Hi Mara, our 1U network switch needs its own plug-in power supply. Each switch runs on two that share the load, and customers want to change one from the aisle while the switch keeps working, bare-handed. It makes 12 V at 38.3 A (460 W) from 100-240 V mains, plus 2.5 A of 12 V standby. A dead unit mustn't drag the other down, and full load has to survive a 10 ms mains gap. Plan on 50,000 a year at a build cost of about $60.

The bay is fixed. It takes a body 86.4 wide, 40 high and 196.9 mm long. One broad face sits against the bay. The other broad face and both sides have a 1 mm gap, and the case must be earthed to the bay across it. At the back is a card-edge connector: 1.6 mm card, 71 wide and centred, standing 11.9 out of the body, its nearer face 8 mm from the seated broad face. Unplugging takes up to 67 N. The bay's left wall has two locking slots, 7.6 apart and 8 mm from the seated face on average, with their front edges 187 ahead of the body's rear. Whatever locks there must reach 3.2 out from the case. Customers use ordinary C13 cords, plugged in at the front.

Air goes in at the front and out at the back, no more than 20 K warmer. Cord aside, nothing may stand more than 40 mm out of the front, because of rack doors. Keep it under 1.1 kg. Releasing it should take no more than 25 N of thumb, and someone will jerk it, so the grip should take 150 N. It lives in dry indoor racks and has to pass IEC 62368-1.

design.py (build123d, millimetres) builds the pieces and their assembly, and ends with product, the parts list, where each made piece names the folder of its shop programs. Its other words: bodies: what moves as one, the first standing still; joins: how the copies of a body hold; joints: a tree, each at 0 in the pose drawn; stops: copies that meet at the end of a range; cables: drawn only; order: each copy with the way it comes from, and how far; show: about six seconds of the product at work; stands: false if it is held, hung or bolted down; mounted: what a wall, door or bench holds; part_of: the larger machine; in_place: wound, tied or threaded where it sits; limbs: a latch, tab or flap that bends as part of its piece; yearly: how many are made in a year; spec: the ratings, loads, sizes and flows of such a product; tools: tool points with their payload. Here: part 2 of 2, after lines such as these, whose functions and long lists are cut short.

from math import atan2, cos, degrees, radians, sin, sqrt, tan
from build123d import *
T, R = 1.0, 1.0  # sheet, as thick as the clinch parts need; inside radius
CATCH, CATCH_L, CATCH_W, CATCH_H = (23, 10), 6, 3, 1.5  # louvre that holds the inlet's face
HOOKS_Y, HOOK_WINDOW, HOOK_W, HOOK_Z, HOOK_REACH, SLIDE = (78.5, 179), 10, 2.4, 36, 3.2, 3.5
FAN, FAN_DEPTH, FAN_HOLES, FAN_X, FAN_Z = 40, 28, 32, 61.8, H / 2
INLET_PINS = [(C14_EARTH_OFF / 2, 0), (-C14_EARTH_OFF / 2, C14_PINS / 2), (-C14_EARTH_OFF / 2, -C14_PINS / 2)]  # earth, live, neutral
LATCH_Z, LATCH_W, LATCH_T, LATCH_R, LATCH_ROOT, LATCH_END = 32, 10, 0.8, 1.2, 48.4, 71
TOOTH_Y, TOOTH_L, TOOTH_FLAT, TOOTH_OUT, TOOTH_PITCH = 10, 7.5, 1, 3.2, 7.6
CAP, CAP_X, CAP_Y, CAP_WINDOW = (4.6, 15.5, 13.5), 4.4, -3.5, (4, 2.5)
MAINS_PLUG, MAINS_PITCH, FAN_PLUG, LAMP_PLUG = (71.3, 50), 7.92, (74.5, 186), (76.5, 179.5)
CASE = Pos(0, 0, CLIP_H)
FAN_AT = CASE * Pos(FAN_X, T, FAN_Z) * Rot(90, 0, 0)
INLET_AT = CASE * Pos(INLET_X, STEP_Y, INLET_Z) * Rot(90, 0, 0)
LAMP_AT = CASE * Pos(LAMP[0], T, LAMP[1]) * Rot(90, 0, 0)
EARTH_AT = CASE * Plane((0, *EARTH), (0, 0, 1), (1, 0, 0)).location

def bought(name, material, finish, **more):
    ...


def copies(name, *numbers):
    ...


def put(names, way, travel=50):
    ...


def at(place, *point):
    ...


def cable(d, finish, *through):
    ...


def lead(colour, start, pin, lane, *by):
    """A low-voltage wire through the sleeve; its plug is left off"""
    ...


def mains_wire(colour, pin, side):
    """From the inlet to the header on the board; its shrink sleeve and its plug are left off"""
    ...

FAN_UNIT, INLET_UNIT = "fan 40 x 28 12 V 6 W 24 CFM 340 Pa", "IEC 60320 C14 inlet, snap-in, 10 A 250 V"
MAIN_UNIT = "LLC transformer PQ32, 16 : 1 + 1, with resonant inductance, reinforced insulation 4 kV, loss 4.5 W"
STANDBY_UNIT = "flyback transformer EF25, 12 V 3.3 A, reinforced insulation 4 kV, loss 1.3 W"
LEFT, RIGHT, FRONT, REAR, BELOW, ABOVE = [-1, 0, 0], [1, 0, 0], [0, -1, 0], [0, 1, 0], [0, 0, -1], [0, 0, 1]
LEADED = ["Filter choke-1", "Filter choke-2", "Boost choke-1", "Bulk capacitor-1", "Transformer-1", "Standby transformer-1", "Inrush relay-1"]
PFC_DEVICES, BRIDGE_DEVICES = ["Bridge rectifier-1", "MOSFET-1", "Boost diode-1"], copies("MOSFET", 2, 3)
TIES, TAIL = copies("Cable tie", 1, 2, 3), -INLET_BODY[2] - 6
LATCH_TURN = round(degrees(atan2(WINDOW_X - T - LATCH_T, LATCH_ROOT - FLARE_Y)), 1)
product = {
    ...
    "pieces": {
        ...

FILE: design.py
        "Toothed washer": bought("toothed washer DIN 6797 M3", "steel", "zinc steel"), "Earth lug": bought("crimp ring terminal M3", "copper", "tin"),  # the washer is drawn without teeth
        "Earth nut": {"bought": "ISO4032 M3"}, "Rivet": {"bought": "RIVET 2x1.8"},
        "Rubber washer": bought("rubber washer 4 x 8.6 x 1", "rubber EPDM", "black rubber"),

        "Fan frame": bought(FAN_UNIT, "PBT-GF30 V0", "#38383a plastic", grams=32), "Fan rotor": bought(FAN_UNIT, "PBT-GF30 V0", "black plastic", grams=18),
        "Inlet": bought(INLET_UNIT, "PA6-GF30 V0", "black plastic"), "Earth pin": bought(INLET_UNIT, "brass C260", "nickel"), "Mains pin": bought(INLET_UNIT, "brass C260", "nickel"),
        "Status LED": bought("green LED 5 mm, low dome, 2 V 20 mA", "PC", "#1f7a45 plastic"),
        "Card header": bought("right-angle pin header 2.54, 16 places", "PBT-GF30 V0", "black plastic", grams=1),
        "Bridge rectifier": bought("bridge rectifier GBU8J 600 V 8 A, loss 10 W", "epoxy", "black plastic", grams=4),  # all power devices lie on thermal paste, which is left off
        "Boost diode": bought("SiC diode C3D06060F TO-220F 600 V 6 A, loss 2 W", "epoxy", "black plastic", grams=2),
        "MOSFET": bought("MOSFET TO-220F 600 V 0.1 ohm, loss 4 W", "epoxy", "black plastic", grams=2),
        "Inrush relay": bought("print relay 12 V, 1 make, 10 A 250 V", "PBT-GF30 V0", "black plastic", grams=4),
        "Filter choke": bought("common-mode choke 2 x 2 mH 8 A", "ferrite", "copper", grams=18),
        "Boost choke": bought("boost choke 500 uH 8 A on a powder core", "ferrite", "copper", grams=55),
        "Bulk capacitor": bought("electrolytic capacitor 330 uF 450 V, 25 x 50", "aluminium", "#4a2c24 plastic", grams=40),
        "Transformer": bought(MAIN_UNIT, "bakelite", "#d8b020 plastic", grams=35), "Transformer core": bought(MAIN_UNIT, "ferrite", "#38383a plastic", grams=50),
        "Standby transformer": bought(STANDBY_UNIT, "bakelite", "#d8b020 plastic", grams=12), "Standby core": bought(STANDBY_UNIT, "ferrite", "#38383a plastic", grams=16),
        "Wire sleeve": bought("silicone glass-fibre sleeving, bore 3.2, 4 kV, 200 C", "silicone", "black rubber"),
        "Cable tie": bought("cable tie 2.5 x 100", "PA6 V0", "white plastic", flexible=True)},
    "bodies": {"case": ["Base-1"], "impeller": ["Fan rotor-1"]},
    "joins": [
        *[[name, "Base-1", "press"] for name in copies("Standoff", 1, 2, 3, 4) + ["Earth stud-1"]],  # clinched: the sheet flows into a groove under each head
        *[[name, "Cover-1", "snap"] for name in copies("Ground clip", 1, 2, 3)], *[[name, "Base-1", "snap"] for name in copies("Ground clip", 4, 5)],
        ["Latch cap-1", "Latch spring-1", "overmould"], ["Inlet-1", "Front panel-1", "snap"], ["Status LED-1", "Front panel-1", "glue"],
        *[[leg, ring, "weld"] for leg in copies("Guard leg", 1, 2) for ring in ("Outer guard ring-1", "Inner guard ring-1")],  # cross-wire resistance welds
        *[[name, "Fan frame-1", "glue"] for name in copies("Foam strip", 1, 2)], ["Base liner-1", "Base-1", "glue"], ["Cover liner-1", "Cover-1", "glue"],  # self-adhesive
        *[[name, "Main board-1", "solder"] for name in LEADED + PFC_DEVICES + BRIDGE_DEVICES + ["Card header-1"]], ["Card header-1", "Control card-1", "solder"],
        *[[name, "Main board-1", "glue"] for name in ("Bulk capacitor-1", "Boost choke-1")],  # beads of silicone
        *[[name, held, "tie"] for name in TIES for held in ("Wire sleeve-1", "Main board-1")]],
    "joints": [{"name": "fan", "type": "hinge", "on": "case", "moves": "impeller", "at": at(FAN_AT, 0, 0, -FAN_DEPTH / 2), "axis": REAR}],
    "limbs": [{"name": "latch", "of": "Latch spring-1", "box": [[-TOOTH_OUT - 1, CAP_Y - CAP[1], LATCH_Z - LATCH_W], [2 * CAP_X, LATCH_ROOT, LATCH_Z + LATCH_W]],
               "at": [T + LATCH_T / 2, LATCH_ROOT, LATCH_Z], "axis": ABOVE, "range": [0, LATCH_TURN], "with": ["Latch cap-1"]}],  # the leaf bends along its length and draws the teeth in 3.6 at 13 N
    "stops": [{"joint": "latch", "at": 0, "between": ["latch", "Base-1"]}, {"joint": "latch", "at": LATCH_TURN, "between": ["latch", "Front panel-1"]}],
    "cables": [
        mains_wire("brown", INLET_PINS[1], 1), mains_wire("blue", INLET_PINS[2], -1),
        cable(2, "#8fb020 plastic", (at(INLET_AT, *INLET_PINS[0], TAIL), REAR), (at(CASE, 16, 37, 22), LEFT), (at(CASE, 7, 31, 24.5), LEFT), (at(EARTH_AT, 9, 0, T + 2.1), BELOW)),
        *[lead(finish, at(FAN_AT, -18.5, 1.1 * n + 7, -FAN_DEPTH), (FAN_PLUG[0] + 2 * n - 3, FAN_PLUG[1]), n) for n, finish in enumerate(("black", "red", "yellow", "brown"))],
        *[lead(finish, at(LAMP_AT, 2.54 * n - 1.27, 0, -4), (LAMP_PLUG[0] + 2 * n - 1, LAMP_PLUG[1]), 4 + n, (at(CASE, 33.5 + 1.1 * n, 10, 14), REAR), (at(CASE, 35.5, 32 + 1.1 * n, 22), RIGHT)) for n, finish in enumerate(("green", "black"))]],
    "order": [
        {"put": ["Base-1"]}, put(copies("Standoff", 1, 2, 3, 4), ABOVE), put("Earth stud-1", LEFT), put("Ground clip-4", LEFT), put("Ground clip-5", RIGHT),
        put(["Latch spring-1", "Latch cap-1"], RIGHT, 10), put(copies("Rivet", 1, 2), LEFT),
        put("Toothed washer-1", RIGHT, 10), put("Earth lug-1", RIGHT, 10), put("Earth nut-1", RIGHT, 10), put("Base liner-1", BELOW),
        {"group": "pfc", "steps": [{"put": ["PFC sink-1"]}, put(PFC_DEVICES, LEFT), put(copies("Device screw", 1, 2, 3), LEFT)]},
        {"group": "bridge", "steps": [{"put": ["Bridge sink-1"]}, put(BRIDGE_DEVICES, LEFT), put(copies("Device screw", 4, 5), LEFT)]},
        {"group": "card", "steps": [{"put": ["Control card-1"]}, put("Card header-1", LEFT)]},
        {"group": "board", "steps": [{"put": ["Main board-1"]}, put("@pfc", BELOW), put("@bridge", BELOW), put(copies("Sink screw", 1, 2, 3, 4), ABOVE), put("@card", BELOW), put(LEADED + ["Transformer core-1", "Standby core-1"], BELOW)]},
        put("@board", BELOW), put(copies("Board screw", 1, 2, 3, 4), BELOW),
        {"group": "panel", "steps": [{"put": ["Front panel-1"]}, put("Status LED-1", REAR)]},
        {"put": ["@panel"], "path": [[0, 0, -CATCH_H - 0.1], [4, 0, 0], [0, 0, -45]]}, put("Case screw-1", ABOVE), put("Case screw-2", LEFT),
        put(["Inlet-1", "Earth pin-1", "Mains pin-1", "Mains pin-2"], FRONT),  # once both legs of the panel are fast
        {"group": "fan", "steps": [{"put": ["Fan frame-1", "Fan rotor-1"]}, put("Foam strip-1", RIGHT), put("Foam strip-2", LEFT)]}, put("@fan", BELOW),
        put("Wire sleeve-1", BELOW), {"put": TIES, "in_place": "tied"},
        {"group": "guard", "steps": [{"put": copies("Guard leg", 1, 2)}, put(["Outer guard ring-1", "Inner guard ring-1"], REAR)]},
        put(copies("Rubber washer", 1, 2, 3, 4), FRONT), put("@guard", FRONT), put(copies("Fan screw", 1, 2, 3, 4), FRONT), put("Handle-1", FRONT), put(copies("Handle screw", 1, 2), FRONT),
        {"group": "lid", "steps": [{"put": ["Cover-1"]}, put(copies("Ground clip", 1, 2, 3), BELOW), put("Cover liner-1", ABOVE)]},
        {"put": ["@lid"], "path": [[0, SLIDE, 0], [0, 0, -50]]}, put("Case screw-3", LEFT), put(copies("Case screw", 4, 5), RIGHT), put("Case screw-6", BELOW)],
    "show": [{"move": {"latch": LATCH_TURN}, "seconds": 1}, {"move": {"latch": 0}, "seconds": 0.5}, {"light": True, "seconds": 0.5}, {"move": {"fan": -2160}, "seconds": 4, "steady": True}],
    "stands": False, "mounted": ["Base-1"], "part_of": "network switch",
    "spec": {"size": [241.6, None, None], "grams": 800, "volts": 230, "watts": 460,
             "mates": [["Inlet-1", "C14"], ["Fan frame-1", "fan 40"]],
             "swap": {"pull": FRONT, "grip": "Handle-1", "release": "latch", "tools": False},
             "air": {"in": FRONT, "watts": 45, "rise": 15},
             "loads": [{"on": "Handle-1", "newtons": 67, "way": FRONT}]}}  # the most that drawing it out of its connector takes
